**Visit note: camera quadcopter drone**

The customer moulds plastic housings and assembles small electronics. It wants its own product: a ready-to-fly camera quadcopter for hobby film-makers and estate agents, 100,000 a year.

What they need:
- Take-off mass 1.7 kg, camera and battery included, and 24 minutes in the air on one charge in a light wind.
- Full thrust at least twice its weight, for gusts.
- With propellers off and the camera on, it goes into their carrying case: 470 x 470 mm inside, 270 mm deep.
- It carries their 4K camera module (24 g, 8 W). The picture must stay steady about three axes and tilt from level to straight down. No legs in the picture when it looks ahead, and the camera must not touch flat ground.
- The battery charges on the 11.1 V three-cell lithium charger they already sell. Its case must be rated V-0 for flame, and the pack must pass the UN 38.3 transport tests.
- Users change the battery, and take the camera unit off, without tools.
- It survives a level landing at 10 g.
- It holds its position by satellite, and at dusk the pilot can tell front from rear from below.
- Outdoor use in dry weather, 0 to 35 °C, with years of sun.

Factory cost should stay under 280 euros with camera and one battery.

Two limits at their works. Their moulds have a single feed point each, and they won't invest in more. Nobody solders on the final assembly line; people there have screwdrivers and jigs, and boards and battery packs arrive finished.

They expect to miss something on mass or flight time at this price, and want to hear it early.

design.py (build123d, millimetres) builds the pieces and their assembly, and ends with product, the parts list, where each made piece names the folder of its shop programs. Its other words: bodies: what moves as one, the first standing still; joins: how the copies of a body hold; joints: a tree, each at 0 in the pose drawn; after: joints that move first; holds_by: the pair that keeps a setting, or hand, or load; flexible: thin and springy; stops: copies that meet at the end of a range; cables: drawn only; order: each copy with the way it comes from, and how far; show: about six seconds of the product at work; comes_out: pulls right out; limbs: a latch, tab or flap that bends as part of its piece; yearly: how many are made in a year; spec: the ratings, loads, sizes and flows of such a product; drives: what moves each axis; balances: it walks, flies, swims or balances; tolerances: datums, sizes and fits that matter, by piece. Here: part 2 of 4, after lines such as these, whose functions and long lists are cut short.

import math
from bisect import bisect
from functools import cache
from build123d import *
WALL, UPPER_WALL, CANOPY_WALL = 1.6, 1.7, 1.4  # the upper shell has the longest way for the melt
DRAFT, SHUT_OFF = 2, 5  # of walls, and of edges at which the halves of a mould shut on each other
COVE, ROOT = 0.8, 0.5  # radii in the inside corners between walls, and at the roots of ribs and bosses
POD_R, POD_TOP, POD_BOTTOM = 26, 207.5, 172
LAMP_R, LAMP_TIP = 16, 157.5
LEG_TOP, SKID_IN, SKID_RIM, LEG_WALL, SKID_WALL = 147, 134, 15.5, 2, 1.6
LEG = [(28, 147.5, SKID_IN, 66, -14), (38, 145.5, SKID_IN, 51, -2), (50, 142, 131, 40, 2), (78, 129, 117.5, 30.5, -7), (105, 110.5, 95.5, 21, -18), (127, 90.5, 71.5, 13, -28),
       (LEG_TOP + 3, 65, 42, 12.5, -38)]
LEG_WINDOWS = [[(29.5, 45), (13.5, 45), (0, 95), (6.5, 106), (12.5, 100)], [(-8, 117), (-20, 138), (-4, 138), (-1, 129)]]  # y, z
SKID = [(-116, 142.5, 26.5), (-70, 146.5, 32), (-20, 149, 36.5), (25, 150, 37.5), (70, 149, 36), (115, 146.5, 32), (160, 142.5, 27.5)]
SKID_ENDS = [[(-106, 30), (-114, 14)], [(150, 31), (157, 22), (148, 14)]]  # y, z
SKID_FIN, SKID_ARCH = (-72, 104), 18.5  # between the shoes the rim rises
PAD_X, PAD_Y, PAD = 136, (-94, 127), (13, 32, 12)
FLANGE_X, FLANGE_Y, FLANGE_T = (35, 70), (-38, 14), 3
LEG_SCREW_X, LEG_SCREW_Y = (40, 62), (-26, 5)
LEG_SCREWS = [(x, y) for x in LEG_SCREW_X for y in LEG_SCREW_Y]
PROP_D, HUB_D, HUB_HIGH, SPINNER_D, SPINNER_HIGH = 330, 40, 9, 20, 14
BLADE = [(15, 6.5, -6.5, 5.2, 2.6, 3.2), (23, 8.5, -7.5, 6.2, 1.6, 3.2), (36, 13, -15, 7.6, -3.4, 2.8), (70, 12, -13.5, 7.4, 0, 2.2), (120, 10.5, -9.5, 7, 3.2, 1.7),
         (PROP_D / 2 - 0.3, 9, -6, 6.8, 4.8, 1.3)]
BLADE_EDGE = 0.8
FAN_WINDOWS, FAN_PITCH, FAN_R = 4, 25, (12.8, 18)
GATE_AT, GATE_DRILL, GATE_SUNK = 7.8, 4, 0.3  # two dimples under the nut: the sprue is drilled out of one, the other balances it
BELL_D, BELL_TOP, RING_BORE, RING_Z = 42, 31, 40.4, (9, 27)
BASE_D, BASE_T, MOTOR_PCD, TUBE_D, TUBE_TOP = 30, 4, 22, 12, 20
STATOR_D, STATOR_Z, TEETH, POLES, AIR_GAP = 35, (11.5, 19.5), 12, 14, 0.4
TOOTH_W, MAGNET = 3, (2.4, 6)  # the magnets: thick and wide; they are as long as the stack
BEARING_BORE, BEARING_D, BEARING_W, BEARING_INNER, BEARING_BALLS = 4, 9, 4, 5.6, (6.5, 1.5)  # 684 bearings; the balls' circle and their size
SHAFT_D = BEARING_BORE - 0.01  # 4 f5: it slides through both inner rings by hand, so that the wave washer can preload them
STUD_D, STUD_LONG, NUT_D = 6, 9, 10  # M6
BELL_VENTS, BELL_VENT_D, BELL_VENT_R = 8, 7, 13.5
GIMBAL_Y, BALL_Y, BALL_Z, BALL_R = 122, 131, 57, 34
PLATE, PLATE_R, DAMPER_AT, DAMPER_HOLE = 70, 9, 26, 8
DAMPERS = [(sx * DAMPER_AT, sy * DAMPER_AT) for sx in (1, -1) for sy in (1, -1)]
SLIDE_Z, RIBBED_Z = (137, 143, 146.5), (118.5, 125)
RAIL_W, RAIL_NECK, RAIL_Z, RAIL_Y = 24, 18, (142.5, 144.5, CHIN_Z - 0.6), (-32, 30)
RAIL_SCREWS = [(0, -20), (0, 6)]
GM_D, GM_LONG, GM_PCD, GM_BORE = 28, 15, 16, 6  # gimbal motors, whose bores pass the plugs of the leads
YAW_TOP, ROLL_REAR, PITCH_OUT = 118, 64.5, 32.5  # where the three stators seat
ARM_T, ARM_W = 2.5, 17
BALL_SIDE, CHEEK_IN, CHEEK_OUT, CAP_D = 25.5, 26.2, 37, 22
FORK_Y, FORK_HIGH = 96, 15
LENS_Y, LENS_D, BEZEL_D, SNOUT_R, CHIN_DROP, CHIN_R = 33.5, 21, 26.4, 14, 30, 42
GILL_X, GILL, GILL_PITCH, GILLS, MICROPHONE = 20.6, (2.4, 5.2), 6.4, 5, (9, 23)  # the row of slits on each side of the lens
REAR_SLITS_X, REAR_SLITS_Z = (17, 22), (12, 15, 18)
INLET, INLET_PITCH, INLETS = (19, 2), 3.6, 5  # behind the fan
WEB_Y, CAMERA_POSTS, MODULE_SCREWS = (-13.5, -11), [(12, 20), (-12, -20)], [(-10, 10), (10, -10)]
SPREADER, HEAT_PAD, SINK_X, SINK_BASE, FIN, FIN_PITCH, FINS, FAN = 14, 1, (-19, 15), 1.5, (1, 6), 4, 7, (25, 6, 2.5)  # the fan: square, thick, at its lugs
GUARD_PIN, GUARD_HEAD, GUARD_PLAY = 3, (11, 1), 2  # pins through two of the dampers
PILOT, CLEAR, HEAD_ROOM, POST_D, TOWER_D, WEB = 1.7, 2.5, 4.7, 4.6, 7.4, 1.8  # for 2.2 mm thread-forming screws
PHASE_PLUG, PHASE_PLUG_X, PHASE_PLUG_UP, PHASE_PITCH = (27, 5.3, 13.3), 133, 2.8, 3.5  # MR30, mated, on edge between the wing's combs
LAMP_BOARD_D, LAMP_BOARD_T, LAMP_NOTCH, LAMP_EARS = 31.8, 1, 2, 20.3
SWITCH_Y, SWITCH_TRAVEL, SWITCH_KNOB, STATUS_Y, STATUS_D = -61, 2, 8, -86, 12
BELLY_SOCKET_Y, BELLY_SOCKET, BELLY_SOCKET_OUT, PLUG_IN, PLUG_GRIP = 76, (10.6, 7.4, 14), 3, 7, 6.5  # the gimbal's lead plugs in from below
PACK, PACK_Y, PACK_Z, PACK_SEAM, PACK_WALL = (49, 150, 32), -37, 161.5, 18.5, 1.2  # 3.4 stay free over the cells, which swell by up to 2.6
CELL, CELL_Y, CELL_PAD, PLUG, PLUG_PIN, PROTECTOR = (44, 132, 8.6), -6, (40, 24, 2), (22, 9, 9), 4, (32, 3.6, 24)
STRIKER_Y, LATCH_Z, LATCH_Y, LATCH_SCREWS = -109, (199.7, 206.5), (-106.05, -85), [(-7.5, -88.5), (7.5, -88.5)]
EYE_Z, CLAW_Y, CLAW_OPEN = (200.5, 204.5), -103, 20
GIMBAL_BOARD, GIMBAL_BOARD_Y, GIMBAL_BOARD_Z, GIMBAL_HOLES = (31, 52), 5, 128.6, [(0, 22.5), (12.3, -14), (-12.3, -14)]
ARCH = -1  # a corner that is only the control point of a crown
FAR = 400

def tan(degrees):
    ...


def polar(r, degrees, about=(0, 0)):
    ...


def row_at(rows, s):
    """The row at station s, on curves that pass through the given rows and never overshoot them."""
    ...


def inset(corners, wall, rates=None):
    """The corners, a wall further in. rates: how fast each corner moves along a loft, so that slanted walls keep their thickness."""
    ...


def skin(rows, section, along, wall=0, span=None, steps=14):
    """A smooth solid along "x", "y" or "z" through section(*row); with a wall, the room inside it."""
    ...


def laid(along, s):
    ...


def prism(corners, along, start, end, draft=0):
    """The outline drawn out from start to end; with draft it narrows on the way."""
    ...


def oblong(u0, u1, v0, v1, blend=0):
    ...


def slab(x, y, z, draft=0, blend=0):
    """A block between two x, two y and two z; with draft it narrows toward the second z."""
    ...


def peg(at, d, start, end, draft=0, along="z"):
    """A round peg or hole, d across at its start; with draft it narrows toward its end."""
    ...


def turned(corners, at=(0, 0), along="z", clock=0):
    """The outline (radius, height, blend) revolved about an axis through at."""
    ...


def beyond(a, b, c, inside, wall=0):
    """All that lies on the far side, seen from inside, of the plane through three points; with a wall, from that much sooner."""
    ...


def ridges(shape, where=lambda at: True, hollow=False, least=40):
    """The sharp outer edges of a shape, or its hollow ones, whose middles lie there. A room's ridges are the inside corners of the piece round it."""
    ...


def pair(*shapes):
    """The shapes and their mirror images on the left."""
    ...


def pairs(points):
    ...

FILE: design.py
def make_door_latch():
    """The body of the push-push latch."""
    (rear, front), (low, top) = LATCH_Y, LATCH_Z
    with BuildPart() as latch:
        add([slab((-5, 5), LATCH_Y, LATCH_Z), slab((-10.5, 10.5), (front - 7, front), (low, low + 1.6), blend=2)])
        add(slab((-2.4, 6), (rear - 1, CLAW_Y + 2.4), (EYE_Z[0] + 0.35, EYE_Z[1] - 0.35)), mode=Mode.SUBTRACT)
        add([peg((0, CLAW_Y), 2.06, low - 1, top + 1), *(peg(at, CLEAR, low - 1, top) for at in LATCH_SCREWS)], mode=Mode.SUBTRACT)
    return latch.part


def make_door_latch_claw():
    """Hooks into the eye of the door's tongue. The pull runs through its pivot and its face is square, so that no pull opens it."""
    face, z = STRIKER_Y - 1.9, (EYE_Z[0] + 0.4, EYE_Z[1] - 0.4)
    with BuildPart() as claw:
        add(prism([(1.3, CLAW_Y), (1.3, face), (-0.8, face), (-0.8, face - 0.7), (1.3, face - 2.2), (3.1, face - 2.2, 0.8), (3.1, CLAW_Y - 1)], "z", *z))
        add([peg((0, CLAW_Y), 4.2, *z), peg((0, CLAW_Y), 2, *LATCH_Z)])
    return claw.part


def make_lamp_dome():
    """z = 0 is the pod's underside. The step in its rim holds the lamp board against the pod, and two keys keep it from turning."""
    deep, seat = POD_BOTTOM - LAMP_TIP, LAMP_BOARD_D / 2 + 0.15
    with BuildPart() as dome:
        add(turned([(0, -deep), (5.5, -deep, 4), (LAMP_R - 2.4, -8.2, 4.5), (LAMP_R + 1.2, -1.6), (LAMP_R + 1.25, 0), (seat, 0), (seat, -LAMP_BOARD_T), (LAMP_R - 0.9, -LAMP_BOARD_T), (LAMP_R - 0.95, -2.2),
                    (LAMP_R - 3.6, -7.3, 4), (4.9, 1.5 - deep, 3.4), (0, 1.5 - deep)], clock=90))
        add(pair(prism([(LAMP_R + 0.5, -3), (LAMP_EARS + 2.6, -2.6, 2.3), (LAMP_EARS + 2.6, 2.6, 2.3), (LAMP_R + 0.5, 3)], "z", 0, -1.5)))
        add(pair(peg((LAMP_BOARD_D / 2 + 0.05, 0), LAMP_NOTCH - 0.4, -LAMP_BOARD_T - 0.2, -0.05, 1)))
        with Locations((LAMP_EARS, 0), (-LAMP_EARS, 0)):
            Cylinder(CLEAR / 2, 3.2, mode=Mode.SUBTRACT)
    return dome.part


def make_status_lens():
    """z = 0 is the belly's inner face."""
    with BuildPart() as lens:
        add(turned([(0, -WALL - 1), (STATUS_D / 2 - 0.1, -WALL - 0.6, 1), (STATUS_D / 2, 0), (STATUS_D / 2 + 1.8, 0), (STATUS_D / 2 + 1.8, 1.2),
                    (STATUS_D / 2 - 1.3, 1.2), (STATUS_D / 2 - 1.5, -WALL + 0.6), (0, -WALL + 0.4)]))
    return lens.part


def make_belly_socket():
    """Snaps into the belly from below; z = 0 is the belly's outer face."""
    x, y, mouth = BELLY_SOCKET[0] / 2, BELLY_SOCKET[1] / 2, -BELLY_SOCKET_OUT
    with BuildPart() as socket:
        add([slab((-x, x), (-y, y), (mouth, mouth + BELLY_SOCKET[2])), slab((-x - 2, x + 2), (-y, y), (-1, 0))])
        add(pair(prism([(x - 0.5, WALL + 0.05), (x + 0.7, WALL + 0.05), (x - 0.5, WALL + 6)], "y", -1.5, 1.5)))  # ears
        add(prism([(0.5 - y, mouth), (-y - 0.8, mouth + 1.2), (0.5 - y, mouth + 1.2)], "x", -1.2, 1.2))  # the latch's catch
        add(slab((1 - x, x - 1), (1 - y, y - 1), (mouth - 1, mouth + PLUG_IN)), mode=Mode.SUBTRACT)
    return socket.part


def make_gimbal_plug():
    """With its thumb latch at the rear; z = 0 is the socket's mouth."""
    x, y = BELLY_SOCKET[0] / 2, BELLY_SOCKET[1] / 2
    with BuildPart() as plug:
        add([slab((1.05 - x, x - 1.05), (1.05 - y, y - 1.05), (0, PLUG_IN - 0.2)), slab((-x, x), (-y, y), (-PLUG_GRIP, 0))])
        add(prism([(0.5 - y, -3), (0.5 - y, -2), (-y - 1, -2), (-y - 1, 1.3), (-y - 0.2, 1.3), (-y - 1, 2.4), (-y - 1.9, 2.4), (-y - 1.9, -PLUG_GRIP), (-y - 1, -PLUG_GRIP), (-y - 1, -3)], "x", -2, 2))
    return plug.part


def make_switch_cover():
    """The ribbed slider on the switch's knob, captive between switch and belly; z = 0 is the belly's inner face."""
    with BuildPart() as cover:
        add(slab((-5.5, 5.5), (-8, 8), (0.15, 1.15), blend=1.5))
        add(slab((-SWITCH_KNOB / 2, SWITCH_KNOB / 2), (-SWITCH_KNOB / 2, SWITCH_KNOB / 2), (0.2, -WALL - 0.8), 1, 1))
        with Locations(*[(0, y, -WALL - 0.8) for y in (-2.2, 0, 2.2)]):
            Box(6, 1, 1)
        with Locations((0, 0, 0.4)):
            Box(1.92, 1.92, 3, mode=Mode.SUBTRACT)
    return cover.part


# ---------------------------------------------------------------- legs
def leg_section(z, outer, inner, front, rear):
    return [(inner - 8, rear - 0.4), (outer - 4.5, rear + 0.4, 1.5), (outer, rear + 5, 2), (outer, front - 5, 2), (outer - 4.5, front - 0.4, 1.5), (inner - 8, front + 0.4)]


@cache
def inside_leg(shift=0):
    """All that lies inboard of the leg's open side."""
    put = laid("y", -FAR / 2)
    edge = [(row_at(LEG, z)[2] + shift, z) for z in range(40, LEG[-1][0] + 1, 10)]
    corners = [edge[-1], (edge[-1][0], FAR), (-FAR, FAR), (-FAR, -FAR), (edge[0][0], -FAR), edge[0]]
    rim = [Edge.make_spline([put(*p) for p in edge]), *(Edge.make_line(put(*a), put(*b)) for a, b in zip(corners, corners[1:]))]
    return Solid.extrude(Face(Wire(rim)), (0, FAR, 0))


def leg_body(wall=0):
    with BuildPart() as body:
        add(skin(LEG, leg_section, "z", wall, span=(LEG[0][0] + 3, LEG[-1][0]), steps=17))
        for corners, (start, end) in zip(LEG_WINDOWS, [(88, 150), (50, 108)]):
            add(prism(inset([(*c, 3) for c in corners], -wall * 0.8), "x", start, end, -0.7), mode=Mode.SUBTRACT)
    return body.part


def skid_body(wall=0):
    section = lambda y, outer, top: [(SKID_IN - 0.3, 2), (outer - 0.3 * (not wall) + 0.4 * bool(wall), 2), (outer, top - 4.5, 1.5), (SKID_IN + 0.3 * bool(wall), top, 1 + 1.3 * wall)]
    with BuildPart() as body:
        add(skin(SKID, section, "y", wall, steps=6))
        rear, front = SKID_ENDS
        shoes = PAD_Y[0] - PAD[1] / 2 - 0.8, PAD_Y[1] + PAD[1] / 2 + 1.4  # the hollow ends within them
        below = [(shoes[0], 20), (shoes[0], 0), (shoes[1], 0), (shoes[1], 20)] if wall else [(rear[1][0] - 7, rear[1][1] - 14), (front[2][0] - 9, 6), front[1]]
        ends = [(rear[0][0] + 7, rear[0][1] + 14), *below, (front[0][0] - 10, 44)]
        add(prism(inset(ends, wall), "x", SKID_IN - 3, SKID_IN + 20, 0 if wall else 3), mode=Mode.INTERSECT)
    return body.part


def shoe(y):
    x, wide, long = PAD_X, PAD[0] / 2 + 1.6, PAD[1] / 2 + 1.6
    side = [(x - wide, PAD[2] - 2), (x + wide, PAD[2] - 2), (x + wide, SKID_RIM + 0.2), (x + wide - 2.4, PAD[2] + 4.6), (SKID_IN - 1, PAD[2] + 4.6), (x - wide, PAD[2] + 1.8)]
    ends = [(x - wide - 1, y - long + 0.2), (SKID_IN, y - long), (x + wide + 1, y - long + 0.2), (x + wide + 1, y + long - 0.2), (SKID_IN, y + long), (x - wide - 1, y + long - 0.2)]
    return prism(side, "y", y - long - 1, y + long + 1) & prism(ends, "z", 0, 30)


def skid_room(wall):
    """The skid is open below, and is cored up into the leg's foot."""
    return skid_body(wall).fuse(slab((SKID_IN + wall + 1.6, 144.6 - wall), (1 + wall, 47 - wall), (20, 40.2 - wall), 1))


def flange_under(x):
    return LEG_TOP - FLANGE_T + (LEG_SCREW_X[0] - x) * tan(0.6)


@cache
def make_right_leg():
    with BuildPart() as skid:
        add(skid_body())
        add(slab((120, 160), (-130, 170), (0, SKID_RIM)), mode=Mode.SUBTRACT)
        add([shoe(y) for y in PAD_Y])
        fin = lambda top: [(SKID_FIN[0], SKID_RIM - 1), (SKID_FIN[0] + 12, top), (SKID_FIN[1] - 12, top), (SKID_FIN[1], SKID_RIM - 1)]
        add(prism(fin(SKID_ARCH), "x", 125, 155), mode=Mode.SUBTRACT)
        add(prism(fin(SKID_ARCH + 5.5), "x", 141, 155, -3).cut(skid_body().translate((-0.6, 0, 0))), mode=Mode.SUBTRACT)  # the sunk strip along its side
    with BuildPart() as hollow:
        add(skid_room(SKID_WALL))
        ribs = [(y, SKID_RIM + 1) for y in range(-56, 101, 28)] + [(y + step, PAD[2]) for y in PAD_Y for step in (-7, 7)]
        add([slab((130, 152), (y - 0.6, y + 0.6), (low, 45), -0.6) for y, low in ribs], mode=Mode.SUBTRACT)
        add([slab((PAD_X + PAD[0] / 2 - 0.2, 152), (y - PAD[1] / 2 - 1.8, y + PAD[1] / 2 + 1.8), (0, 45), -0.6) for y in PAD_Y], mode=Mode.SUBTRACT)
        fillet(ridges(hollow.part, lambda at: at.Z > SKID_RIM + 2 and PAD_Y[0] - 10 < at.Y < PAD_Y[1] + 10), ROOT)
    with BuildPart() as channel:
        add(leg_body(LEG_WALL))
        add(prism([(50, 39), (170, 41), (170, LEG_TOP - 3.7), (30, LEG_TOP - 2.2)], "y", -60, 80), mode=Mode.INTERSECT)
        fillet(ridges(channel.part, lambda at: at.X > row_at(LEG, at.Z)[2] - 2), COVE)
    with BuildPart() as leg:
        add(leg_body())
        add(channel.part, mode=Mode.SUBTRACT)
        add([inside_leg(), slab((20, 100), (-60, 40), (LEG_TOP - 1.6, 170))], mode=Mode.SUBTRACT)
        add(slab(FLANGE_X, FLANGE_Y, (LEG_TOP - 5, LEG_TOP), blend=3) - prism([(x, flange_under(x)) for x in (20, 90)] + [(90, 130), (20, 130)], "y", -60, 40))
        add(skid.part)
        add(hollow.part, mode=Mode.SUBTRACT)
        add([slab((PAD_X - PAD[0] / 2 - 0.1, PAD_X + PAD[0] / 2 + 0.1), (y - PAD[1] / 2 - 0.1, y + PAD[1] / 2 + 0.1), (0, PAD[2])) for y in PAD_Y], mode=Mode.SUBTRACT)
        add([peg(at, CLEAR, LEG_TOP - 4, LEG_TOP + 1) for at in LEG_SCREWS], mode=Mode.SUBTRACT)
        add(prism([(146, 17.8, 0.8), (149.6, 17.8, 0.8), (153.6, 21.6, 0.8), (151, 23.6, 0.8), (146, 23.8, 0.8)], "x", SKID_IN - 1, 140.2, 1), mode=Mode.SUBTRACT)  # cores the toe
    return leg.part


def make_left_leg():
    with BuildPart() as leg:
        add(mirror(make_right_leg(), Plane.YZ, mode=Mode.PRIVATE))
    return leg.part


def make_skid_pad():
    with BuildPart() as pad:
        with BuildSketch():
            RectangleRounded(PAD[0], PAD[1], 1)
        extrude(amount=PAD[2])
    return pad.part


# ---------------------------------------------------------------- rotors; z = 0 is the motor's seat, or for propeller and nut the top of the bell
def blade_section(r, lead, trail, z_lead, z_trail, thick):
    at, z, swell, camber = lead + 0.36 * (trail - lead), z_lead + 0.36 * (z_trail - z_lead), thick - BLADE_EDGE, (lead - trail) * 0.05
    return [(lead, z_lead + BLADE_EDGE / 2), (at, z + camber + swell + BLADE_EDGE / 2, ARCH), (trail, z_trail + BLADE_EDGE / 2),
            (trail, z_trail - BLADE_EDGE / 2), (at, z + camber - swell - BLADE_EDGE / 2, ARCH), (lead, z_lead - BLADE_EDGE / 2)]


def root_section(r, lead, trail, z_lead, z_trail, thick):
    """What fills the corner between a blade and the hub's cone."""
    return [(lead - 0.15, z_lead), (trail + 0.15, z_trail), (trail - 0.05, -8), (lead + 0.1, -8)]


def blades(section):
    blade = skin(BLADE, section, "x", steps=24)
    return [blade, blade.rotate(Axis.Z, 180)]


def make_propeller_a():
    """Turns anticlockwise, seen from above."""
    r = HUB_D / 2
    with BuildPart() as propeller:
        add(turned([(0, 0), (NUT_D / 2 + 2.6, 0), (NUT_D / 2 + 2.6, 0.5), (r, 0.5), (r - 0.1, 3.2), (SPINNER_D / 2 + 1.5, HUB_HIGH), (0, HUB_HIGH)], clock=90))
        add(blades(blade_section))
        add([root & peg((0, 0), HUB_D + 0.1, 0.7, HUB_HIGH, -SHUT_OFF) for root in blades(root_section)])
        with BuildPart(mode=Mode.SUBTRACT):
            add(turned([(NUT_D / 2 + 2.5, -1), (r - 1.7, -1), (r - 1.8, 2.1), (SPINNER_D / 2 + 0.9, HUB_HIGH - 2), (NUT_D / 2 + 2.7, HUB_HIGH - 2)], clock=90))
            add(slab((-r, r), (-1.5, 1.5), (-2, HUB_HIGH), -1), mode=Mode.SUBTRACT)  # spar from blade to blade
        with BuildSketch():
            with PolarLocations(0, 2, 90):
                for k in range(FAN_WINDOWS):
                    a = (k - (FAN_WINDOWS - 1) / 2) * FAN_PITCH
                    Polygon(*[polar(at, a + side * (FAN_PITCH / 2 - math.degrees(0.6 / at))) for at, side in zip(FAN_R + FAN_R[::-1], (-1, -1, 1, 1))], align=None)
        extrude(amount=HUB_HIGH + 1, mode=Mode.SUBTRACT)
        Cylinder(NUT_D / 2 - 0.03, 3 * HUB_HIGH, mode=Mode.SUBTRACT)
        floor = HUB_HIGH - GATE_SUNK
        dimple = turned([(0, floor - GATE_DRILL / 2 * tan(31)), (GATE_DRILL / 2, floor), (GATE_DRILL / 2, HUB_HIGH + 1), (0, HUB_HIGH + 1)])
        add(pair(Pos(GATE_AT, 0) * dimple), mode=Mode.SUBTRACT)
    return propeller.part


def make_propeller_b():
    with BuildPart() as propeller:
        add(mirror(make_propeller_a(), Plane.XZ, mode=Mode.PRIVATE))
    return propeller.part


SPINNER_TIP, SPINNER_KNEE, SPINNER_ARC = 5, 50, 20  # radius of the tip, the angle at which the flank leaves it, radius of the flank
NUT_END, NUT_BORE, NUT_THREAD, NUT_DRILL = 0.3, 13.5, 11, 5


def spinner_knee():
    return polar(SPINNER_TIP, 90 - SPINNER_KNEE, (0, HUB_HIGH + SPINNER_HIGH - SPINNER_TIP))


def make_hub_nut():
    """The bright dome: its knurled shank is pressed into the propeller, and is tapped M6."""
    with BuildPart() as nut:
        with BuildSketch(Plane.XZ):
            with BuildLine():
                Polyline((0, HUB_HIGH + SPINNER_HIGH), (0, NUT_BORE + NUT_DRILL / 2 * tan(31)), (NUT_DRILL / 2, NUT_BORE), (NUT_DRILL / 2, NUT_THREAD), (STUD_D / 2, NUT_THREAD),
                         (STUD_D / 2, NUT_END), (NUT_D / 2 - 0.5, NUT_END), (NUT_D / 2, NUT_END + 0.5), (NUT_D / 2, HUB_HIGH), (SPINNER_D / 2, HUB_HIGH))
                RadiusArc((SPINNER_D / 2, HUB_HIGH), spinner_knee(), -SPINNER_ARC)
                RadiusArc(spinner_knee(), (0, HUB_HIGH + SPINNER_HIGH), -SPINNER_TIP)
            make_face()
        revolve(axis=Axis.Z)
    return nut.part


LEAD_IN, BASE_BORE, BEARING_SEAT = 0.3, BEARING_D - 1, BEARING_D - 0.01
# radius, z from the top down
BASE_OUTSIDE = [(TUBE_D / 2 - LEAD_IN, TUBE_TOP), (TUBE_D / 2, TUBE_TOP - LEAD_IN), (TUBE_D / 2, STATOR_Z[0]), (TUBE_D / 2 + 1, STATOR_Z[0]), (TUBE_D / 2 + 1, BASE_T), (BASE_D / 2, BASE_T)]
BASE_INSIDE = [(BEARING_D / 2 + LEAD_IN, TUBE_TOP), (BEARING_SEAT / 2, TUBE_TOP - LEAD_IN), (BEARING_SEAT / 2, TUBE_TOP - BEARING_W), (BASE_BORE / 2, TUBE_TOP - BEARING_W)]


def make_motor_base():
    lower_seat = [(r, TUBE_TOP - z) for r, z in BASE_INSIDE]
    with BuildPart() as base:
        with BuildSketch(Plane.XZ):
            Polygon(*BASE_OUTSIDE, (BASE_D / 2, LEAD_IN), (BASE_D / 2 - LEAD_IN, 0), *lower_seat, *BASE_INSIDE[::-1], align=None)
        revolve(axis=Axis.Z)
        with PolarLocations(MOTOR_PCD / 2, 4, 45):
            Cylinder(1.5, 2 * BASE_T, mode=Mode.SUBTRACT)  # M3
    return base.part


BELL_ROOF, BELL_SPIGOT, BELL_SKIRT, BELL_BOSS, SHAFT_SEAT, PRESS, BOND = 2.4, 2, 1.3, 9, 7.5, 0.02, 0.06
WAVE_FITTED, WAVE_DRAWN = 0.5, 0.7  # the wave washer between bell and bearing takes up the stack's scatter, and preloads both bearings with about 5 N
BELL_FOOT = TUBE_TOP + WAVE_FITTED
RELIEF = (4.6, 2)  # of the stud's thread: across, wide
# radius, z from the boss outward, and from the stud outward
BELL_UNDER = [(BELL_BOSS / 2 - 1.5, BELL_FOOT), (BELL_BOSS / 2, BELL_FOOT + 1.5), (BELL_BOSS / 2, RING_Z[1] - BELL_SPIGOT), (RING_BORE / 2 - LEAD_IN, RING_Z[1] - BELL_SPIGOT),
              ((RING_BORE - BOND) / 2, RING_Z[1] - BELL_SPIGOT + LEAD_IN), ((RING_BORE - BOND) / 2, RING_Z[1]), (BELL_D / 2, RING_Z[1])]
BELL_OVER = [(STUD_D / 2 - 0.7, BELL_TOP + STUD_LONG), (STUD_D / 2, BELL_TOP + STUD_LONG - 0.7), (STUD_D / 2, BELL_TOP), (BELL_D / 2 - 1.5, BELL_TOP), (BELL_D / 2, BELL_TOP - 1.5)]


def make_motor_bell():
    """The black cap of the rotor, with the stud for the propeller. The shaft is pressed home on the bore's flat floor; the bonded rotor is balanced with putty under the rim."""
    with BuildPart() as bell:
        with BuildSketch(Plane.XZ):
            Polygon((0, BELL_FOOT + LEAD_IN), (SHAFT_D / 2 - PRESS / 2, BELL_FOOT + LEAD_IN), (SHAFT_D / 2 + LEAD_IN, BELL_FOOT), *BELL_UNDER, *BELL_OVER[::-1], (0, BELL_TOP + STUD_LONG), align=None)
        revolve(axis=Axis.Z)
        add([turned(oblong(BELL_BOSS / 2, RING_BORE / 2 - BELL_SKIRT, TUBE_TOP + 3, BELL_TOP - BELL_ROOF)), turned(oblong(RELIEF[0] / 2, STUD_D, BELL_TOP, BELL_TOP + RELIEF[1])),
             peg((0, 0), SHAFT_D - PRESS, BELL_FOOT, BELL_FOOT + SHAFT_SEAT)], mode=Mode.SUBTRACT)
        with PolarLocations(BELL_VENT_R, BELL_VENTS):
            Cylinder(BELL_VENT_D / 2, 4 * BELL_TOP, mode=Mode.SUBTRACT)
    return bell.part


SHAFT_END, SHAFT_TOP, CLIP_GROOVE, CLIP_T = -2.2, BELL_FOOT + SHAFT_SEAT, 3.2, 0.6  # DIN 6799


def make_motor_shaft():
    r, top = SHAFT_D / 2, SHAFT_TOP
    with BuildPart() as shaft:
        with BuildSketch(Plane.XZ):
            Polygon((0, SHAFT_END), (r - 0.3, SHAFT_END), (r, SHAFT_END + 0.3), (r, -CLIP_T - 0.1), (CLIP_GROOVE / 2, -CLIP_T - 0.1), (CLIP_GROOVE / 2, 0), (r, 0),
                    (r, top - 0.3), (r - 0.3, top), (0, top), align=None)
        revolve(axis=Axis.Z)
    return shaft.part


def make_stator():
    """Twelve wound teeth on a stack of laminations."""
    low, high = STATOR_Z
    with BuildPart() as stator:
        with BuildSketch(Plane.XY.offset(low)):
            Circle(STATOR_D / 2)
            Circle(STATOR_D / 2 - 1.2, mode=Mode.SUBTRACT)
            with PolarLocations(STATOR_D / 2, TEETH, 180 / TEETH):
                Rectangle(4, 2, mode=Mode.SUBTRACT)
            with PolarLocations(STATOR_D / 2 - 5.5, TEETH):
                Rectangle(9.6, TOOTH_W)
            Circle(TUBE_D / 2 + 2.5)
            Circle(TUBE_D / 2 + 0.02, mode=Mode.SUBTRACT)
        extrude(amount=high - low)
        coil = prism(oblong(-TOOTH_W / 2 - 0.7, TOOTH_W / 2 + 0.7, low - 2, high + 2, 2), "x", TUBE_D / 2 + 3.4, STATOR_D / 2 - 1.6, -5)  # it widens with the slot
        add([coil.rotate(Axis.Z, 360 / TEETH * k) for k in range(TEETH)])
    return stator.part


def make_magnet_ring():
    """The bright steel ring with its fourteen magnets."""
    with BuildPart() as ring:
        with BuildSketch(Plane.XY.offset(RING_Z[0])):
            Circle(BELL_D / 2)
            Circle(RING_BORE / 2, mode=Mode.SUBTRACT)
        extrude(amount=RING_Z[1] - RING_Z[0])
        with Locations((0, 0, sum(STATOR_Z) / 2)), PolarLocations(STATOR_D / 2 + AIR_GAP + MAGNET[0] / 2, POLES):
            Box(*MAGNET, STATOR_Z[1] - STATOR_Z[0])
    return ring.part


def make_ring(outside, bore, wide):
    with BuildPart() as ring:
        with BuildSketch():
            Circle(outside / 2)
            Circle(bore / 2, mode=Mode.SUBTRACT)
        extrude(amount=wide)
    return ring.part


def make_outer_ring(outside, bore, wide):
    """The outer ring of a bearing, with its shields."""
    with BuildPart() as ring:
        with BuildSketch(Plane.XZ):
            lip = outside / 2 - 0.7
            Polygon((lip, 0), (outside / 2, 0), (outside / 2, wide), (lip, wide), (lip, wide - 0.3), (bore / 2 + 0.03, wide - 0.3), (bore / 2 + 0.03, 0.3), (lip, 0.3), align=None)
        revolve(axis=Axis.Z)
    return ring.part


def race(balls, wide, play=0):
    """The path of a bearing's balls."""
    return Solid.make_torus(balls[0] / 2, balls[1] / 2 + play, Plane.XY.offset(wide / 2))


def make_bearing_inner_ring(outside=BEARING_INNER, bore=BEARING_BORE, wide=BEARING_W, balls=BEARING_BALLS):
    """Its groove runs on the balls, which hold it in the outer ring."""
    with BuildPart() as ring:
        add(make_ring(outside, bore, wide))
        add(race(balls, wide, 0.02), mode=Mode.SUBTRACT)
    return ring.part


def make_bearing_outer_ring(outside=BEARING_D, bore=BEARING_INNER, wide=BEARING_W, balls=BEARING_BALLS):
    """The balls are drawn as one ring."""
    with BuildPart() as ring:
        add([make_outer_ring(outside, bore, wide), race(balls, wide)])
    return ring.part


def make_e_clip():
    with BuildPart() as clip:
        with BuildSketch():
            Circle(3.5)
            Circle(CLIP_GROOVE / 2, mode=Mode.SUBTRACT)
            with Locations((2, 0)):
                Rectangle(4, 2.8, mode=Mode.SUBTRACT)
        extrude(amount=CLIP_T)
    return clip.part


def make_screw(d, long, head, high, tip=0.25):
    """A pan or cap head on z = 0, with the shank below; tip: the length of its point."""
    with BuildPart() as screw:
        with BuildSketch(Plane.XZ):
            Polygon((0, -long), (max(d / 2 - tip * 0.52, 0.2), -long), (d / 2, tip - long), (d / 2, 0), (head / 2, 0), (head / 2, high * 0.58), (head / 3, high), (0, high), align=None)
        revolve(axis=Axis.Z)
        with BuildSketch(Plane.XY.offset(high)):
            if d < 3:
                Rectangle(head / 2, 0.5)
                Rectangle(0.5, head / 2)
            else:
                RegularPolygon(1, 6, major_radius=False)
        extrude(amount=-high * 0.55, mode=Mode.SUBTRACT)
    return screw.part


def make_pin(d, long):
    with BuildPart() as pin:
        Cylinder(d / 2, long, align=(Align.CENTER, Align.CENTER, Align.MIN))
        chamfer(pin.edges().filter_by(GeomType.CIRCLE), d / 10)
    return pin.part


def make_phase_plug():
    """MR30, both halves, keyed by the chamfer; x along the leads."""
    long, wide, high = (size / 2 for size in PHASE_PLUG)
    with BuildPart() as plug:
        add(prism([(-wide, -high, 1), (wide, -high, 1), (wide, high - 1.6), (wide - 1.6, high), (-wide, high, 1)], "x", -long, long))
    return plug.part


# ---------------------------------------------------------------- gimbal; the plates are drawn about its yaw axis, arms and camera about the ball's centre
DECK = 1.6
MOUNT_SCREWS = [polar(GM_PCD / 2, a) for a in (90, 210, 330)]
GM_CLEAR = 2.3
CATCH_Y = PLATE / 2 - 8  # where the rail's catch drops into the slide plate
CATCH_ROOT, CATCH_W, CATCH_LIFT = CATCH_Y - 14, 11, 6

def make_gimbal_rail():
    """A T under the nose, with a stop at the rear and a sprung catch in front."""
    low, neck, top = RAIL_Z
    rear, front = RAIL_Y
    with BuildPart() as rail:
        add(slab((-RAIL_W / 2, RAIL_W / 2), (rear, CATCH_ROOT), (low, neck), blend=1.5))
        add(slab((-RAIL_NECK / 2, RAIL_NECK / 2), (rear + 0.5, CATCH_ROOT - 0.5), (neck - 0.2, top), 1, 1))
        add(slab((-RAIL_W / 2 - 3, RAIL_W / 2 + 3), (rear - 2, rear + 1), (low + 0.2, neck + 1.4), 1, 0.5))  # rear bar
        add(prism([(CATCH_ROOT - 1, low + 0.1), (CATCH_Y, low + 0.1), (CATCH_Y, low - 1), (CATCH_Y + 0.8, low - 1), (CATCH_Y + 3.4, low + 0.1), (CATCH_Y + 13, low + 0.1),
                   (CATCH_Y + 13, low + 1.5), (CATCH_ROOT - 1, neck - 0.1)], "x", -CATCH_W / 2, CATCH_W / 2))
        add([slab((-6.5, 6.5), ys, (neck - 0.3, top + 1), -1, 1) for ys in ((rear + 2.5, -24.5), (-15.5, 1.5))], mode=Mode.SUBTRACT)
        for at in RAIL_SCREWS:
            add([peg(at, CLEAR, low, top + 1), peg(at, HEAD_ROOM, low + 2.2, low - 1, -1)], mode=Mode.SUBTRACT)
    return rail.part


def make_slide_plate():
    """The upper mount plate: its lips slide on the rail."""
    low, side, top = SLIDE_Z
    half, floor, slot = PLATE / 2, RAIL_Z[0] - 0.15, RAIL_W / 2 + 0.3
    with BuildPart() as hollow:
        add(slab((DECK - half, half - DECK), (DECK - half, half - DECK), (low - 0.01, side - DECK), 1, PLATE_R - DECK))
        add(slab((-slot - 2.4, slot + 2.4), (-50, 50), (floor - DECK, top), -1), mode=Mode.SUBTRACT)
        add([peg(at, 17.6, low - 1, top, -1) for at in DAMPERS], mode=Mode.SUBTRACT)
    with BuildPart() as plate:
        add([slab((-half, half), (-half, half), (low, side), 1, PLATE_R), slab((-slot - 2.6, slot + 2.6), (0.4 - half, half - 0.4), (side - 0.5, top), 1)])
        add(hollow.part, mode=Mode.SUBTRACT)
        with BuildPart(mode=Mode.SUBTRACT):
            add(slab((-slot, slot), (-50, 50), (floor, top + 1), -1))
            add(pair(slab((RAIL_NECK / 2 + 0.3, 20), (-18, 12), (RAIL_Z[1] + 0.1, top + 2))), mode=Mode.SUBTRACT)  # lips
        add(pair(slab((RAIL_NECK / 2 - 0.2, slot), (-18.5, 12.5), (floor - DECK - 1, floor + 0.1))), mode=Mode.SUBTRACT)  # the mould reaches the lips through these
        add(slab((-slot - 3.4, slot + 3.4), (-50, RAIL_Y[0] + 1), (floor + 0.1, top + 1), -1), mode=Mode.SUBTRACT)  # takes the rail's rear bar
        add(slab((-CATCH_W / 2 - 0.4, CATCH_W / 2 + 0.4), (CATCH_Y - 0.45, CATCH_Y + 4), (floor - 3, floor + 1)), mode=Mode.SUBTRACT)  # takes the catch
        add([peg(at, 14, low + DECK, top + 1, -1) for at in DAMPERS], mode=Mode.SUBTRACT)
        with Locations(*[(x, y, low) for x, y in DAMPERS]):
            Cylinder(DAMPER_HOLE / 2, 10, mode=Mode.SUBTRACT)
    return plate.part


SHROUD_R, SHROUD_LOW, WELL = 18.5, 101, ((-10, 10), (-31, -19.5), 109)
GIMBAL_POSTS = [(x, y + GIMBAL_BOARD_Y) for x, y in GIMBAL_HOLES]


def make_ribbed_plate():
    """The lower mount plate, with the shroud of the yaw motor and the well for its leads."""
    low, top = RIBBED_Z
    half, under = PLATE / 2, top - DECK
    with BuildPart() as plate:
        add(slab((-half, half), (-half, half), (top, low), 1, PLATE_R))
        with BuildPart(mode=Mode.SUBTRACT):
            add(slab((DECK - half, half - DECK), (DECK - half, half - DECK), (under, low - 1), -1, PLATE_R - DECK))
            ribs = [slab((-half, half), (y - 0.55, y + 0.55), (top, under - 3), 0.5) for y in (-12, 12)]
            ribs += [slab((x - 0.55, x + 0.55), (12, half), (top, under - 3), 0.5) for x in (-12, 12)] + [slab((x - 0.55, x + 0.55), (-12, 12), (top, under - 3), 0.5) for x in (-26, 26)]
            ribs += [slab((GM_D / 2 - 1, SHROUD_R - 1), (-0.55, 0.55), (top, under - 3), 0.5).rotate(Axis.Z, a) for a in (15, 60, 120, 165, 210, 330)]
            ribs += [turned([(6.1, top), (8, top), (7.95, under - 2.4), (6.6, under - 2.4), (6.5, under)], at, clock=10) for at in DAMPERS]
            add(ribs, mode=Mode.SUBTRACT)
        add(turned([(SHROUD_R - 1.8, under + 0.5), (SHROUD_R + 0.2, under + 0.5), (SHROUD_R - 0.1, SHROUD_LOW), (SHROUD_R - 1.4, SHROUD_LOW)], clock=270)
            - prism([(-4, SHROUD_LOW - 1), (-6, under - 4), (-30, under - 4), (-30, SHROUD_LOW - 1)], "x", -30, 30))
        add(slab(WELL[0], WELL[1], (under + 0.5, WELL[2]), 1, 2.5))
        add(turned([(4.5, top - 0.5), (GM_D / 2, top - 0.5), (GM_D / 2 - 0.2, YAW_TOP), (4.5, YAW_TOP)]))
        add([peg(at, POST_D, top - 0.5, GIMBAL_BOARD_Z, 1) for at in GIMBAL_POSTS] + [peg(at, POST_D + 1, under + 0.5, under - 3.8, 1) for at in GIMBAL_POSTS])
        fillet(ridges(plate.part, lambda at: math.hypot(at.X, at.Y) > SHROUD_R - 0.5, hollow=True), DECK / 4)
        holes = [turned([(0, top + 1), (GM_D / 2 - 1.7, top + 1), (GM_D / 2 - 1.9, YAW_TOP + ARM_T, COVE), (3.5, YAW_TOP + ARM_T), (3.5, YAW_TOP - 1), (0, YAW_TOP - 1)])]
        holes += [slab((WELL[0][0] + 1.8, WELL[0][1] - 1.8), (WELL[1][0] + 1.8, WELL[1][1] - 1.8), (top + 1, WELL[2] - 1), -0.5, 1)]
        holes += [slab((2.5, 7.5), (WELL[1][1] - 2.5, WELL[1][1] + 0.5), (WELL[2] - 1, YAW_TOP + 1.5), 2)]  # for the yaw motor's lead
        holes += [peg(at, GM_CLEAR, YAW_TOP - 1, YAW_TOP + 4) for at in MOUNT_SCREWS] + [peg(at, DAMPER_HOLE, under - 1, top + 1) for at in DAMPERS]
        add(holes + [peg(at, PILOT + 0.1, GIMBAL_BOARD_Z + 1, under - 2.6, 0.6) for at in GIMBAL_POSTS], mode=Mode.SUBTRACT)
    return plate.part


COVER_HIGH, COVER_BOSS = 4.4, 6.8


def make_gimbal_cover():
    """Lies over the gimbal's board; z = 0 is the board's top."""
    x, y = GIMBAL_BOARD[0] / 2 + 1.7, GIMBAL_BOARD[1] / 2 + 1.7
    with BuildPart() as cover:
        add(slab((-x, x), (-y, y), (-4.2, COVER_HIGH), 1, 2.5))
        fillet(cover.faces().sort_by(Axis.Z)[-1].edges(), 1 + ROOT)
        with BuildPart(mode=Mode.SUBTRACT) as room:
            add(slab((1.2 - x, x - 1.2), (1.2 - y, y - 1.2), (-4.3, COVER_HIGH - 1.1), 1, 1.3))
            for at, way in zip(GIMBAL_HOLES, (90, 0, 180)):  # each boss is joined to the wall
                add(Pos(*at) * Rot(0, 0, way) * slab((-COVER_BOSS / 2, 3 * COVER_BOSS), (-COVER_BOSS / 2, COVER_BOSS / 2), (0, COVER_HIGH), -1, COVER_BOSS / 2 - 0.4), mode=Mode.SUBTRACT)
            fillet(ridges(room.part, lambda at: at.Z > -1), ROOT)
        add(slab((-12, 12), (-y - 1, -y + 3), (-5, 3.2), 3), mode=Mode.SUBTRACT)  # for the leads
        for at in GIMBAL_HOLES:
            add([peg(at, HEAD_ROOM, 1.2, COVER_HIGH + 1, -1), peg(at, CLEAR, -1, 2)], mode=Mode.SUBTRACT)
    return cover.part


def make_damper():
    low, top = RIBBED_Z[1], SLIDE_Z[0]
    middle, neck = (low + top) / 2, DAMPER_HOLE / 2
    half = [(2.4, low - DECK - 1.5), (5.6, low - DECK - 1.5, 0.6), (5.6, low - DECK), (neck, low - DECK), (neck, low), (5.8, low), (5.8, low + 1.2), (8.2, middle, 4)]
    with BuildPart() as damper:
        add(turned([*half, *[(c[0], 2 * middle - c[1], *c[2:]) for c in half[-2::-1]], (2.4, top - 1.5), (6.4, middle, 2.4), (2.4, low + 1.5)]))
    return damper.part


GUARD_TOP, GUARD_LOW = SLIDE_Z[0] + DECK + 1.5, RIBBED_Z[1] - DECK - 1.5 - GUARD_PLAY  # on the damper's upper flange, and clear of its lower one


def make_guard_pin():
    """Hangs free in a damper, and catches the gimbal if that lets go: its head and its lock washer are wider than the plates' holes."""
    r, end, (head, thick) = GUARD_PIN / 2, GUARD_LOW - GUARD_HEAD[1], GUARD_HEAD
    with BuildPart() as pin:
        add(turned([(0, GUARD_TOP + thick), (head / 2, GUARD_TOP + thick), (head / 2, GUARD_TOP), (2.42, GUARD_TOP), (2.42, GUARD_TOP - 3), (r, GUARD_TOP - 4), (r, GUARD_LOW), (r - 0.4, GUARD_LOW),
                    (r - 0.4, end), (r, end), (r - 0.8, end - 1.6), (0, end - 1.6)]))
    return pin.part


def make_gimbal_stator():
    """z = 0 is its mounting face."""
    with BuildPart() as stator:
        add(turned([(GM_BORE / 2 + 0.85, 0), (GM_D / 2, 0), (GM_D / 2, 3.6), (5.2, 3.6), (5.2, 11.5), (GM_BORE / 2 + 0.85, 11.5)]))
        with Locations((0, 0, 8)), PolarLocations(8, TEETH):
            Box(6, 1.9, 5)
        with Locations(*MOUNT_SCREWS):
            Cylinder(1, 6.4, mode=Mode.SUBTRACT)  # M2
    return stator.part


def make_gimbal_rotor():
    with BuildPart() as rotor:
        add(turned([(GM_BORE / 2, 0.4), (GM_BORE / 2 + 0.8, 0.4), (GM_BORE / 2 + 0.8, 11.6), (GM_D / 2 - 2.6, 11.6), (GM_D / 2 - 2.6, 4), (GM_D / 2, 4), (GM_D / 2, GM_LONG), (GM_BORE / 2, GM_LONG)]))
        with Locations(*[(x, y, GM_LONG) for x, y in MOUNT_SCREWS]):
            Cylinder(1, 6.4, mode=Mode.SUBTRACT)  # M2
    return rotor.part


YAW_AT, YAW_FACE, ROLL_BACK = GIMBAL_Y - BALL_Y, YAW_TOP - GM_LONG - BALL_Z, ROLL_REAR - BALL_Y
CUP_R, CUP_DEEP, CUP_LEAD_IN = 16.5, 8, 0.5


def yaw_arm_side(wall=0):
    """y, z of the arm that sweeps from the yaw motor back and down to the roll motor; with a wall, the channel in it."""
    rear = ROLL_BACK - CUP_DEEP + 1
    if wall:
        return [(YAW_AT - 8, YAW_FACE - ARM_T * wall / 2), (-37, YAW_FACE - ARM_T * wall / 2, 5), (rear + wall, 22.8 - wall * 0.5, 5), (rear + wall, 10.2 + wall), (YAW_AT - 8, 9.2 + wall)]
    return [(YAW_AT - 8, YAW_FACE), (-38, YAW_FACE, 6), (rear, 23, 6), (rear - 0.4, 11), (ROLL_BACK, 11), (ROLL_BACK, 19), (-37, YAW_FACE - 7, 3), (YAW_AT - 8, YAW_FACE - 6)]


def yaw_arm_width(wall=0):
    """The room between the arm's two flanks, which have draft upward and rearward."""
    flank = [(ARM_W / 2 + (y + 50) * tan(0.6) - (z - 25) * tan(1), y, z) for y, z in ((-50, 0), (-50, 50), (0, 25))]
    return slab((-20, 20), (-100, 20), (0, YAW_FACE + 1)).cut(*pair(beyond(*flank, (0, -50, 25), wall)))


def make_yaw_arm():
    with BuildPart() as arm:
        add(prism(yaw_arm_side(), "x", -ARM_W, ARM_W) & yaw_arm_width())
        add([peg((0, YAW_AT), GM_D + 1.5, YAW_FACE - 6, YAW_FACE, DRAFT), peg((0, 0), 2 * CUP_R, ROLL_BACK, ROLL_BACK - CUP_DEEP, along="y")])
        add([prism(yaw_arm_side(2), "x", -ARM_W, ARM_W) & yaw_arm_width(2), peg((0, YAW_AT), GM_D - 2.5, YAW_FACE - 7, YAW_FACE - ARM_T, DRAFT),
             peg((0, 0), 2 * CUP_R - 3.6, ROLL_BACK - CUP_DEEP - 1, ROLL_BACK - ARM_T, 1, along="y"),
             peg((0, 0), 2 * (CUP_R - 1.8 + CUP_LEAD_IN + 0.1), ROLL_BACK - CUP_DEEP - 0.1, ROLL_BACK - CUP_DEEP + 1, 45, along="y")], mode=Mode.SUBTRACT)
        holes = [peg((x, y + YAW_AT), GM_CLEAR, YAW_FACE - 4, YAW_FACE + 1) for x, y in MOUNT_SCREWS] + [peg((0, YAW_AT), GM_BORE + 1, YAW_FACE - 4, YAW_FACE + 1)]
        holes += [peg((x, -z), GM_CLEAR, ROLL_BACK + 1, ROLL_BACK - 4, along="y") for x, z in MOUNT_SCREWS] + [peg((0, 0), GM_BORE + 1, ROLL_BACK + 1, ROLL_BACK - 4, along="y")]
        add(holes, mode=Mode.SUBTRACT)
    return arm.part


def make_roll_cap():
    """Closes the cup behind the roll motor; z = 0 is the cup's rim."""
    with BuildPart() as cap:
        add(turned([(0, 2.6), (CUP_R - 1.6, 2.6, 1), (CUP_R - 0.25, 1), (CUP_R - 0.2, 0), (CUP_R - 1.84, 0, CUP_LEAD_IN - 0.1), (CUP_R - 1.88, -2), (CUP_R - 3, -2), (CUP_R - 3.1, 1.3, COVE), (0, 1.3)]))
    return cap.part


ROLL_FACE, FORK_AT = ROLL_BACK + GM_LONG, FORK_Y - BALL_Y
TONGUE, CHEEK_WALL = (FORK_HIGH - 3.6, 7), 1.6  # the yoke's ends, which go into the roll arms
TONGUE_END = CHEEK_OUT - 1.5 - 3.6


def yoke_side(wall=0):
    """x, y of the yoke's right half; with a wall, the channel in its front."""
    rear, front = FORK_AT - TONGUE[1] / 2, FORK_AT + TONGUE[1] / 2
    if wall:
        return [(9, ROLL_FACE + ARM_T * wall / 2), (14.2, ROLL_FACE + ARM_T * wall / 2), (22.6, rear + wall), (24.2, rear + wall), (24.4, front + 3), (9, front + 3)]
    return [(9, ROLL_FACE), (15, ROLL_FACE, 1.5), (23.4, rear, 1.5), (TONGUE_END, rear), (TONGUE_END, front), (21, front), (12, ROLL_FACE + 5.5), (9, ROLL_FACE + 5.5)]


def make_roll_yoke():
    with BuildPart() as yoke:
        add(peg((0, 0), GM_D + 1, ROLL_FACE + 5.4, ROLL_FACE, DRAFT, along="y"))
        add(pair(prism(yoke_side(), "z", -9, 9) & prism(oblong(-40, 40, -TONGUE[0] / 2, TONGUE[0] / 2), "y", FORK_AT + 4, ROLL_FACE - 1, 0.7)))
        channel = prism(yoke_side(2), "z", -9, 9) & prism(oblong(-40, 40, 1.8 - TONGUE[0] / 2, TONGUE[0] / 2 - 1.8), "y", FORK_AT + 7, ROLL_FACE - 1, 0.7)
        add([*pair(channel), peg((0, 0), GM_D - 2.8, ROLL_FACE + 7, ROLL_FACE + ARM_T, DRAFT, along="y")], mode=Mode.SUBTRACT)
        holes = [peg((x, -z), GM_CLEAR, ROLL_FACE - 1, ROLL_FACE + 4, along="y") for x, z in MOUNT_SCREWS] + [peg((0, 0), GM_BORE + 1, ROLL_FACE - 1, ROLL_FACE + 4, along="y")]
        holes += pair(*(peg((FORK_AT, z), PILOT, TONGUE_END + 1, TONGUE_END - 6, along="x") for z in (-2.7, 2.7)))
        add(holes, mode=Mode.SUBTRACT)
    return yoke.part


PIVOT, PIVOT_INNER, PIVOT_BALLS = (7, 3, 3), 4.3, (5, 1.2)  # 683 bearing: outside, bore, width; its inner ring; the balls' circle and their size
CHEEK_R = (21.8, 13)


def cheek_body(wall=0):
    outer = CHEEK_OUT - 1.5
    rear = FORK_AT - TONGUE[1] / 2 - 0.2 - CHEEK_WALL
    slant = (CHEEK_R[0] - CHEEK_R[1]) / (CHEEK_OUT - CHEEK_IN)
    if wall:
        floor = CHEEK_OUT - (CHEEK_OUT - PITCH_OUT) * wall / CHEEK_WALL
        cone = turned([(0, CHEEK_IN - 1), (CHEEK_R[0] + slant - wall * 1.1, CHEEK_IN - 1), (CHEEK_R[1] + slant * (CHEEK_OUT - floor) - wall * 1.1, floor), (0, floor)], along="x")
        arm = prism(oblong(rear + wall, -10, wall - FORK_HIGH / 2, FORK_HIGH / 2 - wall), "x", CHEEK_IN - 1, outer - wall, 0.7)
        return cone.fuse(arm - slab((floor - 0.3, 50), (-CHEEK_R[1] - 1, 0), (-20, 20)))
    cone = turned([(0, CHEEK_IN), (CHEEK_R[0], CHEEK_IN), (CHEEK_R[0] - 0.05, CHEEK_IN + 0.8), (CHEEK_R[1], CHEEK_OUT, 1), (0, CHEEK_OUT)], along="x")
    return cone.fuse(prism(oblong(rear, -10, -FORK_HIGH / 2, FORK_HIGH / 2, 1.5), "x", CHEEK_IN, outer, 1))


def make_roll_arm():
    """One side of the fork, with its cone. The right one carries the pitch motor, the left one the pivot's bearing and the counterweight."""
    with BuildPart() as arm:
        add(cheek_body())
        add(cheek_body(CHEEK_WALL) - slab((TONGUE_END, 50), (-60, FORK_AT + 3.4), (-20, 20)), mode=Mode.SUBTRACT)
        holes = [peg((0, 0), CAP_D + 0.1, CHEEK_OUT - 0.6, CHEEK_OUT + 1, along="x"), peg((0, 0), PIVOT[0] + 0.1, PITCH_OUT - 1, PITCH_OUT + PIVOT[2], along="x"),
                 peg((0, 0), PIVOT[0] - 1.6, PITCH_OUT, CHEEK_OUT, along="x"),
                 prism([(PITCH_OUT - 1, 0), (PITCH_OUT + 2.9, 0), (PITCH_OUT + 2.9, -10.5), (PITCH_OUT + 1.4, -13.5), (PITCH_OUT + 1.4, -18), (PITCH_OUT - 1, -18)], "z", -1.6, 1.6)]  # for the camera's lead
        for (z, y), d, seat in [(at, GM_CLEAR, PITCH_OUT + 1.7) for at in MOUNT_SCREWS] + [((z, FORK_AT), CLEAR, TONGUE_END + 1.6) for z in (-2.7, 2.7)]:
            holes += [turned([(0, seat - 2.2), (d / 2, seat - 2.2), (d / 2, seat), (2.2, seat), (2.25, CHEEK_OUT + 1), (0, CHEEK_OUT + 1)], (y, z), "x")]
        add(holes, mode=Mode.SUBTRACT)
    return arm.part


CAP_T = 1.5


def make_cheek_cap():
    with BuildPart() as cap:
        Cylinder(CAP_D / 2, CAP_T, align=(Align.CENTER, Align.CENTER, Align.MIN))
    return cap.part


PITCH_FACE, PIVOT_WALL = PITCH_OUT - GM_LONG, -19
PIVOT_PIN = (PIVOT[1] - 0.01, 14)  # its bearing slides on by hand, and floats: the pitch motor alone sets the camera along the axis


def between_ears():
    """The room for the camera module, with draft on both of the frame's inner faces."""
    return prism(oblong(PIVOT_WALL, PITCH_FACE - ARM_T + (WEB_Y[1] - GM_PCD / 2) * tan(0.6), -30, 30), "y", WEB_Y[1], 20, -0.6)


def make_camera_frame():
    """Carries the camera module and both shells between the pitch motor and the pivot."""
    rear, front = WEB_Y
    with BuildPart() as frame:
        add(prism([(PITCH_FACE, -13, 1), (PITCH_FACE, 13, 1), (16, 23.5, 2), (8, 23.5, 2), (4, 13), (PIVOT_WALL - 3, 13, 4), (PIVOT_WALL - 3, -6, 3), (-16, -23.5, 2), (-8, -23.5, 2), (-4, -13)], "y", rear, front))
        add([prism([(front - 1, -12.5), (3, -11.5, 5), (11.5, -4, 3), (11.5, 4, 3), (3, 11.5, 5), (front - 1, 12.5)], "x", PITCH_FACE - ARM_T - 1, PITCH_FACE),
             prism([(front - 1, -4.2), (3.4, -3.4, 3), (3.4, 3.4, 3), (front - 1, 4.2)], "x", PIVOT_WALL - 3, PIVOT_WALL + 1)])
        add(between_ears(), mode=Mode.SUBTRACT)
        add(peg((0, 0), 6.2, PIVOT_WALL - 2, 0.3 - PITCH_OUT, 4, along="x"))
        holes = [peg((y, z), GM_CLEAR, PITCH_FACE - 4, PITCH_FACE + 1, along="x") for z, y in MOUNT_SCREWS] + [peg((0, 0), PIVOT_PIN[0] - PRESS, PIVOT_WALL - 2.5, -PITCH_OUT, along="x")]
        holes += [peg((0, 0), GM_BORE, PITCH_FACE - 4, PITCH_FACE + 1, along="x")]
        holes += [prism(inset(oblong(-SPREADER / 2, SPREADER / 2, -SPREADER / 2, SPREADER / 2, 1), -0.5), "y", rear - 1, front + 1)]  # passes the module's heat spreader
        holes += [peg(at, CLEAR, rear - 1, front + 1, along="y") for at in CAMERA_POSTS] + [peg(at, GM_CLEAR, rear - 1, front + 1, along="y") for at in MODULE_SCREWS]
        add(holes, mode=Mode.SUBTRACT)
    return frame.part


BALL_WALL, BALL_OPENING = 1.4, 15.5


def ball(wall=0, half=0):
    """The sphere with its two flat sides, which have draft from the middle both ways, or all through for the front (1) or the rear half (-1)."""
    side = BALL_SIDE - wall
    flat = [(side + half, -57), (side - half, 57)] if half else [(side - 1, -57), (side, 0), (side - 1, 57)]
    with BuildPart() as body:
        Sphere(BALL_R - wall, rotation=(0, 90, 0))
        add(pair(prism([*flat, (50, 57), (50, -57)], "z", -50, 50)), mode=Mode.SUBTRACT)
    return body.part


def snout(wall=0):
    """The keyhole round the lens, down to the chin."""
    corners = [(SNOUT_R + 1.5, SNOUT_R + 1.5, 14), (-SNOUT_R - 1.5, SNOUT_R + 1.5, 14), (-SNOUT_R - 0.5, -CHIN_DROP - 1.5, 3), (SNOUT_R + 0.5, -CHIN_DROP - 1.5, 3)]
    return prism(inset(corners, wall), "y", 4, LENS_Y - wall, 3) & peg((0, 0), 2 * (CHIN_R - wall), -20, 20, along="x")


def side_openings():
    return peg((0, 0), 2 * BALL_OPENING, -40, 40, along="x") - slab((2.5 - BALL_SIDE, BALL_SIDE - 2.5), (-30, 30), (-30, 30))


def gills():
    """The groove on the right of the lens, and the slits in its floor that the cooling air leaves by."""
    (wide, high), reach = GILL, GILL_PITCH * (GILLS - 1) / 2
    groove = prism(oblong(GILL_X - wide / 2 - 0.3, GILL_X + wide / 2 + 0.3, -reach - high / 2 - 0.8, reach + high / 2 + 0.8, 1.3), "y", 10, BALL_R) - ball(0.4)
    return [groove, *(prism(oblong(GILL_X - wide / 2, GILL_X + wide / 2, z - high / 2, z + high / 2), "y", 10, BALL_R) for z in (GILL_PITCH * k - reach for k in range(GILLS)))]


def make_camera_front():
    with BuildPart() as shell:
        add([ball().fuse(snout()), peg((0, 0), BEZEL_D, LENS_Y - 0.5, LENS_Y + 0.8, 10, along="y")])
        with BuildPart(mode=Mode.SUBTRACT) as room:
            add([ball(BALL_WALL, 1), snout(BALL_WALL)])
            fillet(ridges(room.part), COVE)
            add(slab((-50, 50), (-50, 0), (-50, 50)))
            add([peg(at, POST_D - 0.2, WEB_Y[1], BALL_R, -0.6, along="y") for at in CAMERA_POSTS], mode=Mode.SUBTRACT)
            fillet(ridges(room.part, lambda at: at.Y > 5 and at.Z > 0), ROOT)
        holes = [side_openings(), peg((0, 0), LENS_D + 0.2, LENS_Y - 3, LENS_Y + 1, along="y"), slab((-5, 7.5), (-1, 1.4), (-BALL_R - 1, 4 - BALL_R))]  # and the card slot
        holes += [*pair(*gills()), peg((-MICROPHONE[0], MICROPHONE[1]), 1.2, 15, BALL_R, along="y")]
        add(holes + [peg(at, PILOT, WEB_Y[1] - 1, WEB_Y[1] + 8, along="y") for at in CAMERA_POSTS], mode=Mode.SUBTRACT)
    return shell.part


def make_camera_rear():
    slit = lambda xs, z, high: prism(oblong(*xs, z - high / 2, z + high / 2), "y", -BALL_R - 1, -10)
    with BuildPart() as shell:
        add(ball())
        with BuildPart(mode=Mode.SUBTRACT) as room:
            add(ball(BALL_WALL, -1))
            add([peg(at, TOWER_D - 0.2, WEB_Y[0], -BALL_R, -1, along="y") for at in CAMERA_POSTS], mode=Mode.SUBTRACT)
            fillet(ridges(room.part), COVE)
            add(slab((-50, 50), (0, 50), (-50, 50)))
        inlets = [slit((-INLET[0] / 2, INLET[0] / 2), INLET_PITCH * (k - (INLETS - 1) / 2), INLET[1]) for k in range(INLETS)]
        add([side_openings(), *inlets, *pair(*(slit(REAR_SLITS_X, z, 1.2) for z in REAR_SLITS_Z))], mode=Mode.SUBTRACT)
        for at in CAMERA_POSTS:
            add([peg(at, HEAD_ROOM, WEB_Y[0] - 1.5, -BALL_R, -1, along="y"), peg(at, CLEAR, WEB_Y[0] + 1, WEB_Y[0] - 2, along="y")], mode=Mode.SUBTRACT)
    return shell.part


def make_camera_module():
    """Video and radio boards on their heat spreader, sensor, card holder and lens barrel."""
    back, half = WEB_Y[1], SPREADER / 2
    with BuildPart() as module:
        add([slab((-13, 12.5), (y, y + 1.2), (-14, 14)) for y in (-8.5, -4.2, 0)])
        add([peg(at, 4, back, 0.5, along="y") for at in MODULE_SCREWS] + [slab((-6, 6), (-8, 0.5), (-6, 6)), slab((-4.6, 7.1), (0.1, 1.1), (2 - BALL_R, -13))])
        add(prism(oblong(-half, half, -half, half, 1), "y", WEB_Y[0] + 0.8 * HEAT_PAD, -8))
        add(turned([(0, 1), (8, 1), (8, LENS_Y - 9), (LENS_D / 2, LENS_Y - 7), (LENS_D / 2, LENS_Y + 0.8), (LENS_D / 2 - 1.5, LENS_Y + 0.8), (6.5, LENS_Y - 1.5), (0, LENS_Y - 1.5)], along="y"))
        add([peg(at, 2, back - 1, back + 4.5, along="y") for at in MODULE_SCREWS], mode=Mode.SUBTRACT)  # M2
    return module.part


FIN_ROOT = WEB_Y[0] - SINK_BASE
FIN_TIP = FIN_ROOT - FIN[1]


def sink_section():
    """y, z of the extrusion."""
    flanks = [FIN_PITCH * (k - (FINS - 1) / 2) + side * FIN[0] / 2 for k in range(FINS) for side in (-1, 1)]
    comb = [corner for low, high in zip(flanks[::2], flanks[1::2]) for corner in ((FIN_ROOT, low), (FIN_TIP, low), (FIN_TIP, high), (FIN_ROOT, high))]
    return [(WEB_Y[0], flanks[0]), *comb[1:-1], (WEB_Y[0], flanks[-1])]


def make_heat_sink():
    """Under the fan it takes the camera's 8 W at about 4 K/W, which keeps the spreader near 75 C on a day of 25 C."""
    with BuildPart() as sink:
        with BuildSketch(Plane.YZ.offset(SINK_X[0])):
            Polygon(*sink_section()[::-1], align=None)
        extrude(amount=SINK_X[1] - SINK_X[0], dir=(1, 0, 0))
        add([peg(at, 2.4, WEB_Y[0] + 1, FIN_ROOT - 1, along="y") for at in MODULE_SCREWS], mode=Mode.SUBTRACT)
    return sink.part


def make_camera_fan():
    """Draws air in at the rear of the ball, and blows it through the fins. Its wheel is drawn fast to the frame."""
    side, thick, lug = FAN[0] / 2, FAN[1], FAN[2]
    with BuildPart() as fan:
        add([prism(oblong(-side, side, -side, side, 2.5), "y", FIN_TIP, FIN_TIP - lug), peg((0, 0), FAN[0] - 0.9, FIN_TIP, FIN_TIP - thick, along="y")])
        add([peg((0, 0), FAN[0] - 2.4, FIN_TIP + 1, FIN_TIP - thick - 1, along="y"), *(peg(at, 2.4, FIN_TIP + 1, FIN_TIP - thick, along="y") for at in pairs(MODULE_SCREWS))], mode=Mode.SUBTRACT)
        add([peg((0, 0), 12, FIN_TIP, FIN_TIP - thick + 0.4, along="y"), slab((0.8 - side, side - 0.8), (FIN_TIP - 0.9, FIN_TIP), (-1, 1))])
        blade = prism([(-1.8, FIN_TIP - 1.4), (-1, FIN_TIP - 1.4), (1.8, FIN_TIP - thick + 0.6), (1, FIN_TIP - thick + 0.6)], "z", 5, side - 1.8)
        add([blade.rotate(Axis.Y, 360 / 7 * k) for k in range(7)])
    return fan.part


def make_lens_glass():
    with BuildPart() as glass:
        add(turned([(0, 0), (6.4, 0), (6.4, 0.4), (3, 1.8, 2.6), (0, 1.8)]))
    return glass.part


# ---------------------------------------------------------------- battery, cradle and electrics
PACK_FLOOR = PACK_WALL + 0.2
PLUG_Z = PACK_SEAM - PLUG[2] / 2  # over the pack's underside
PACK_STEP, LID_WALL, PACK_COVE = 1.2, 1.6, 0.6


def pack_rim(inward, start, end):
    """The case's outline, so far in, for the step in which base and lid are welded."""
    x, y = PACK[0] / 2 - inward, PACK[1] / 2 - inward
    return slab((-x, x), (-y, y), (start, end), blend=2.5 - inward)
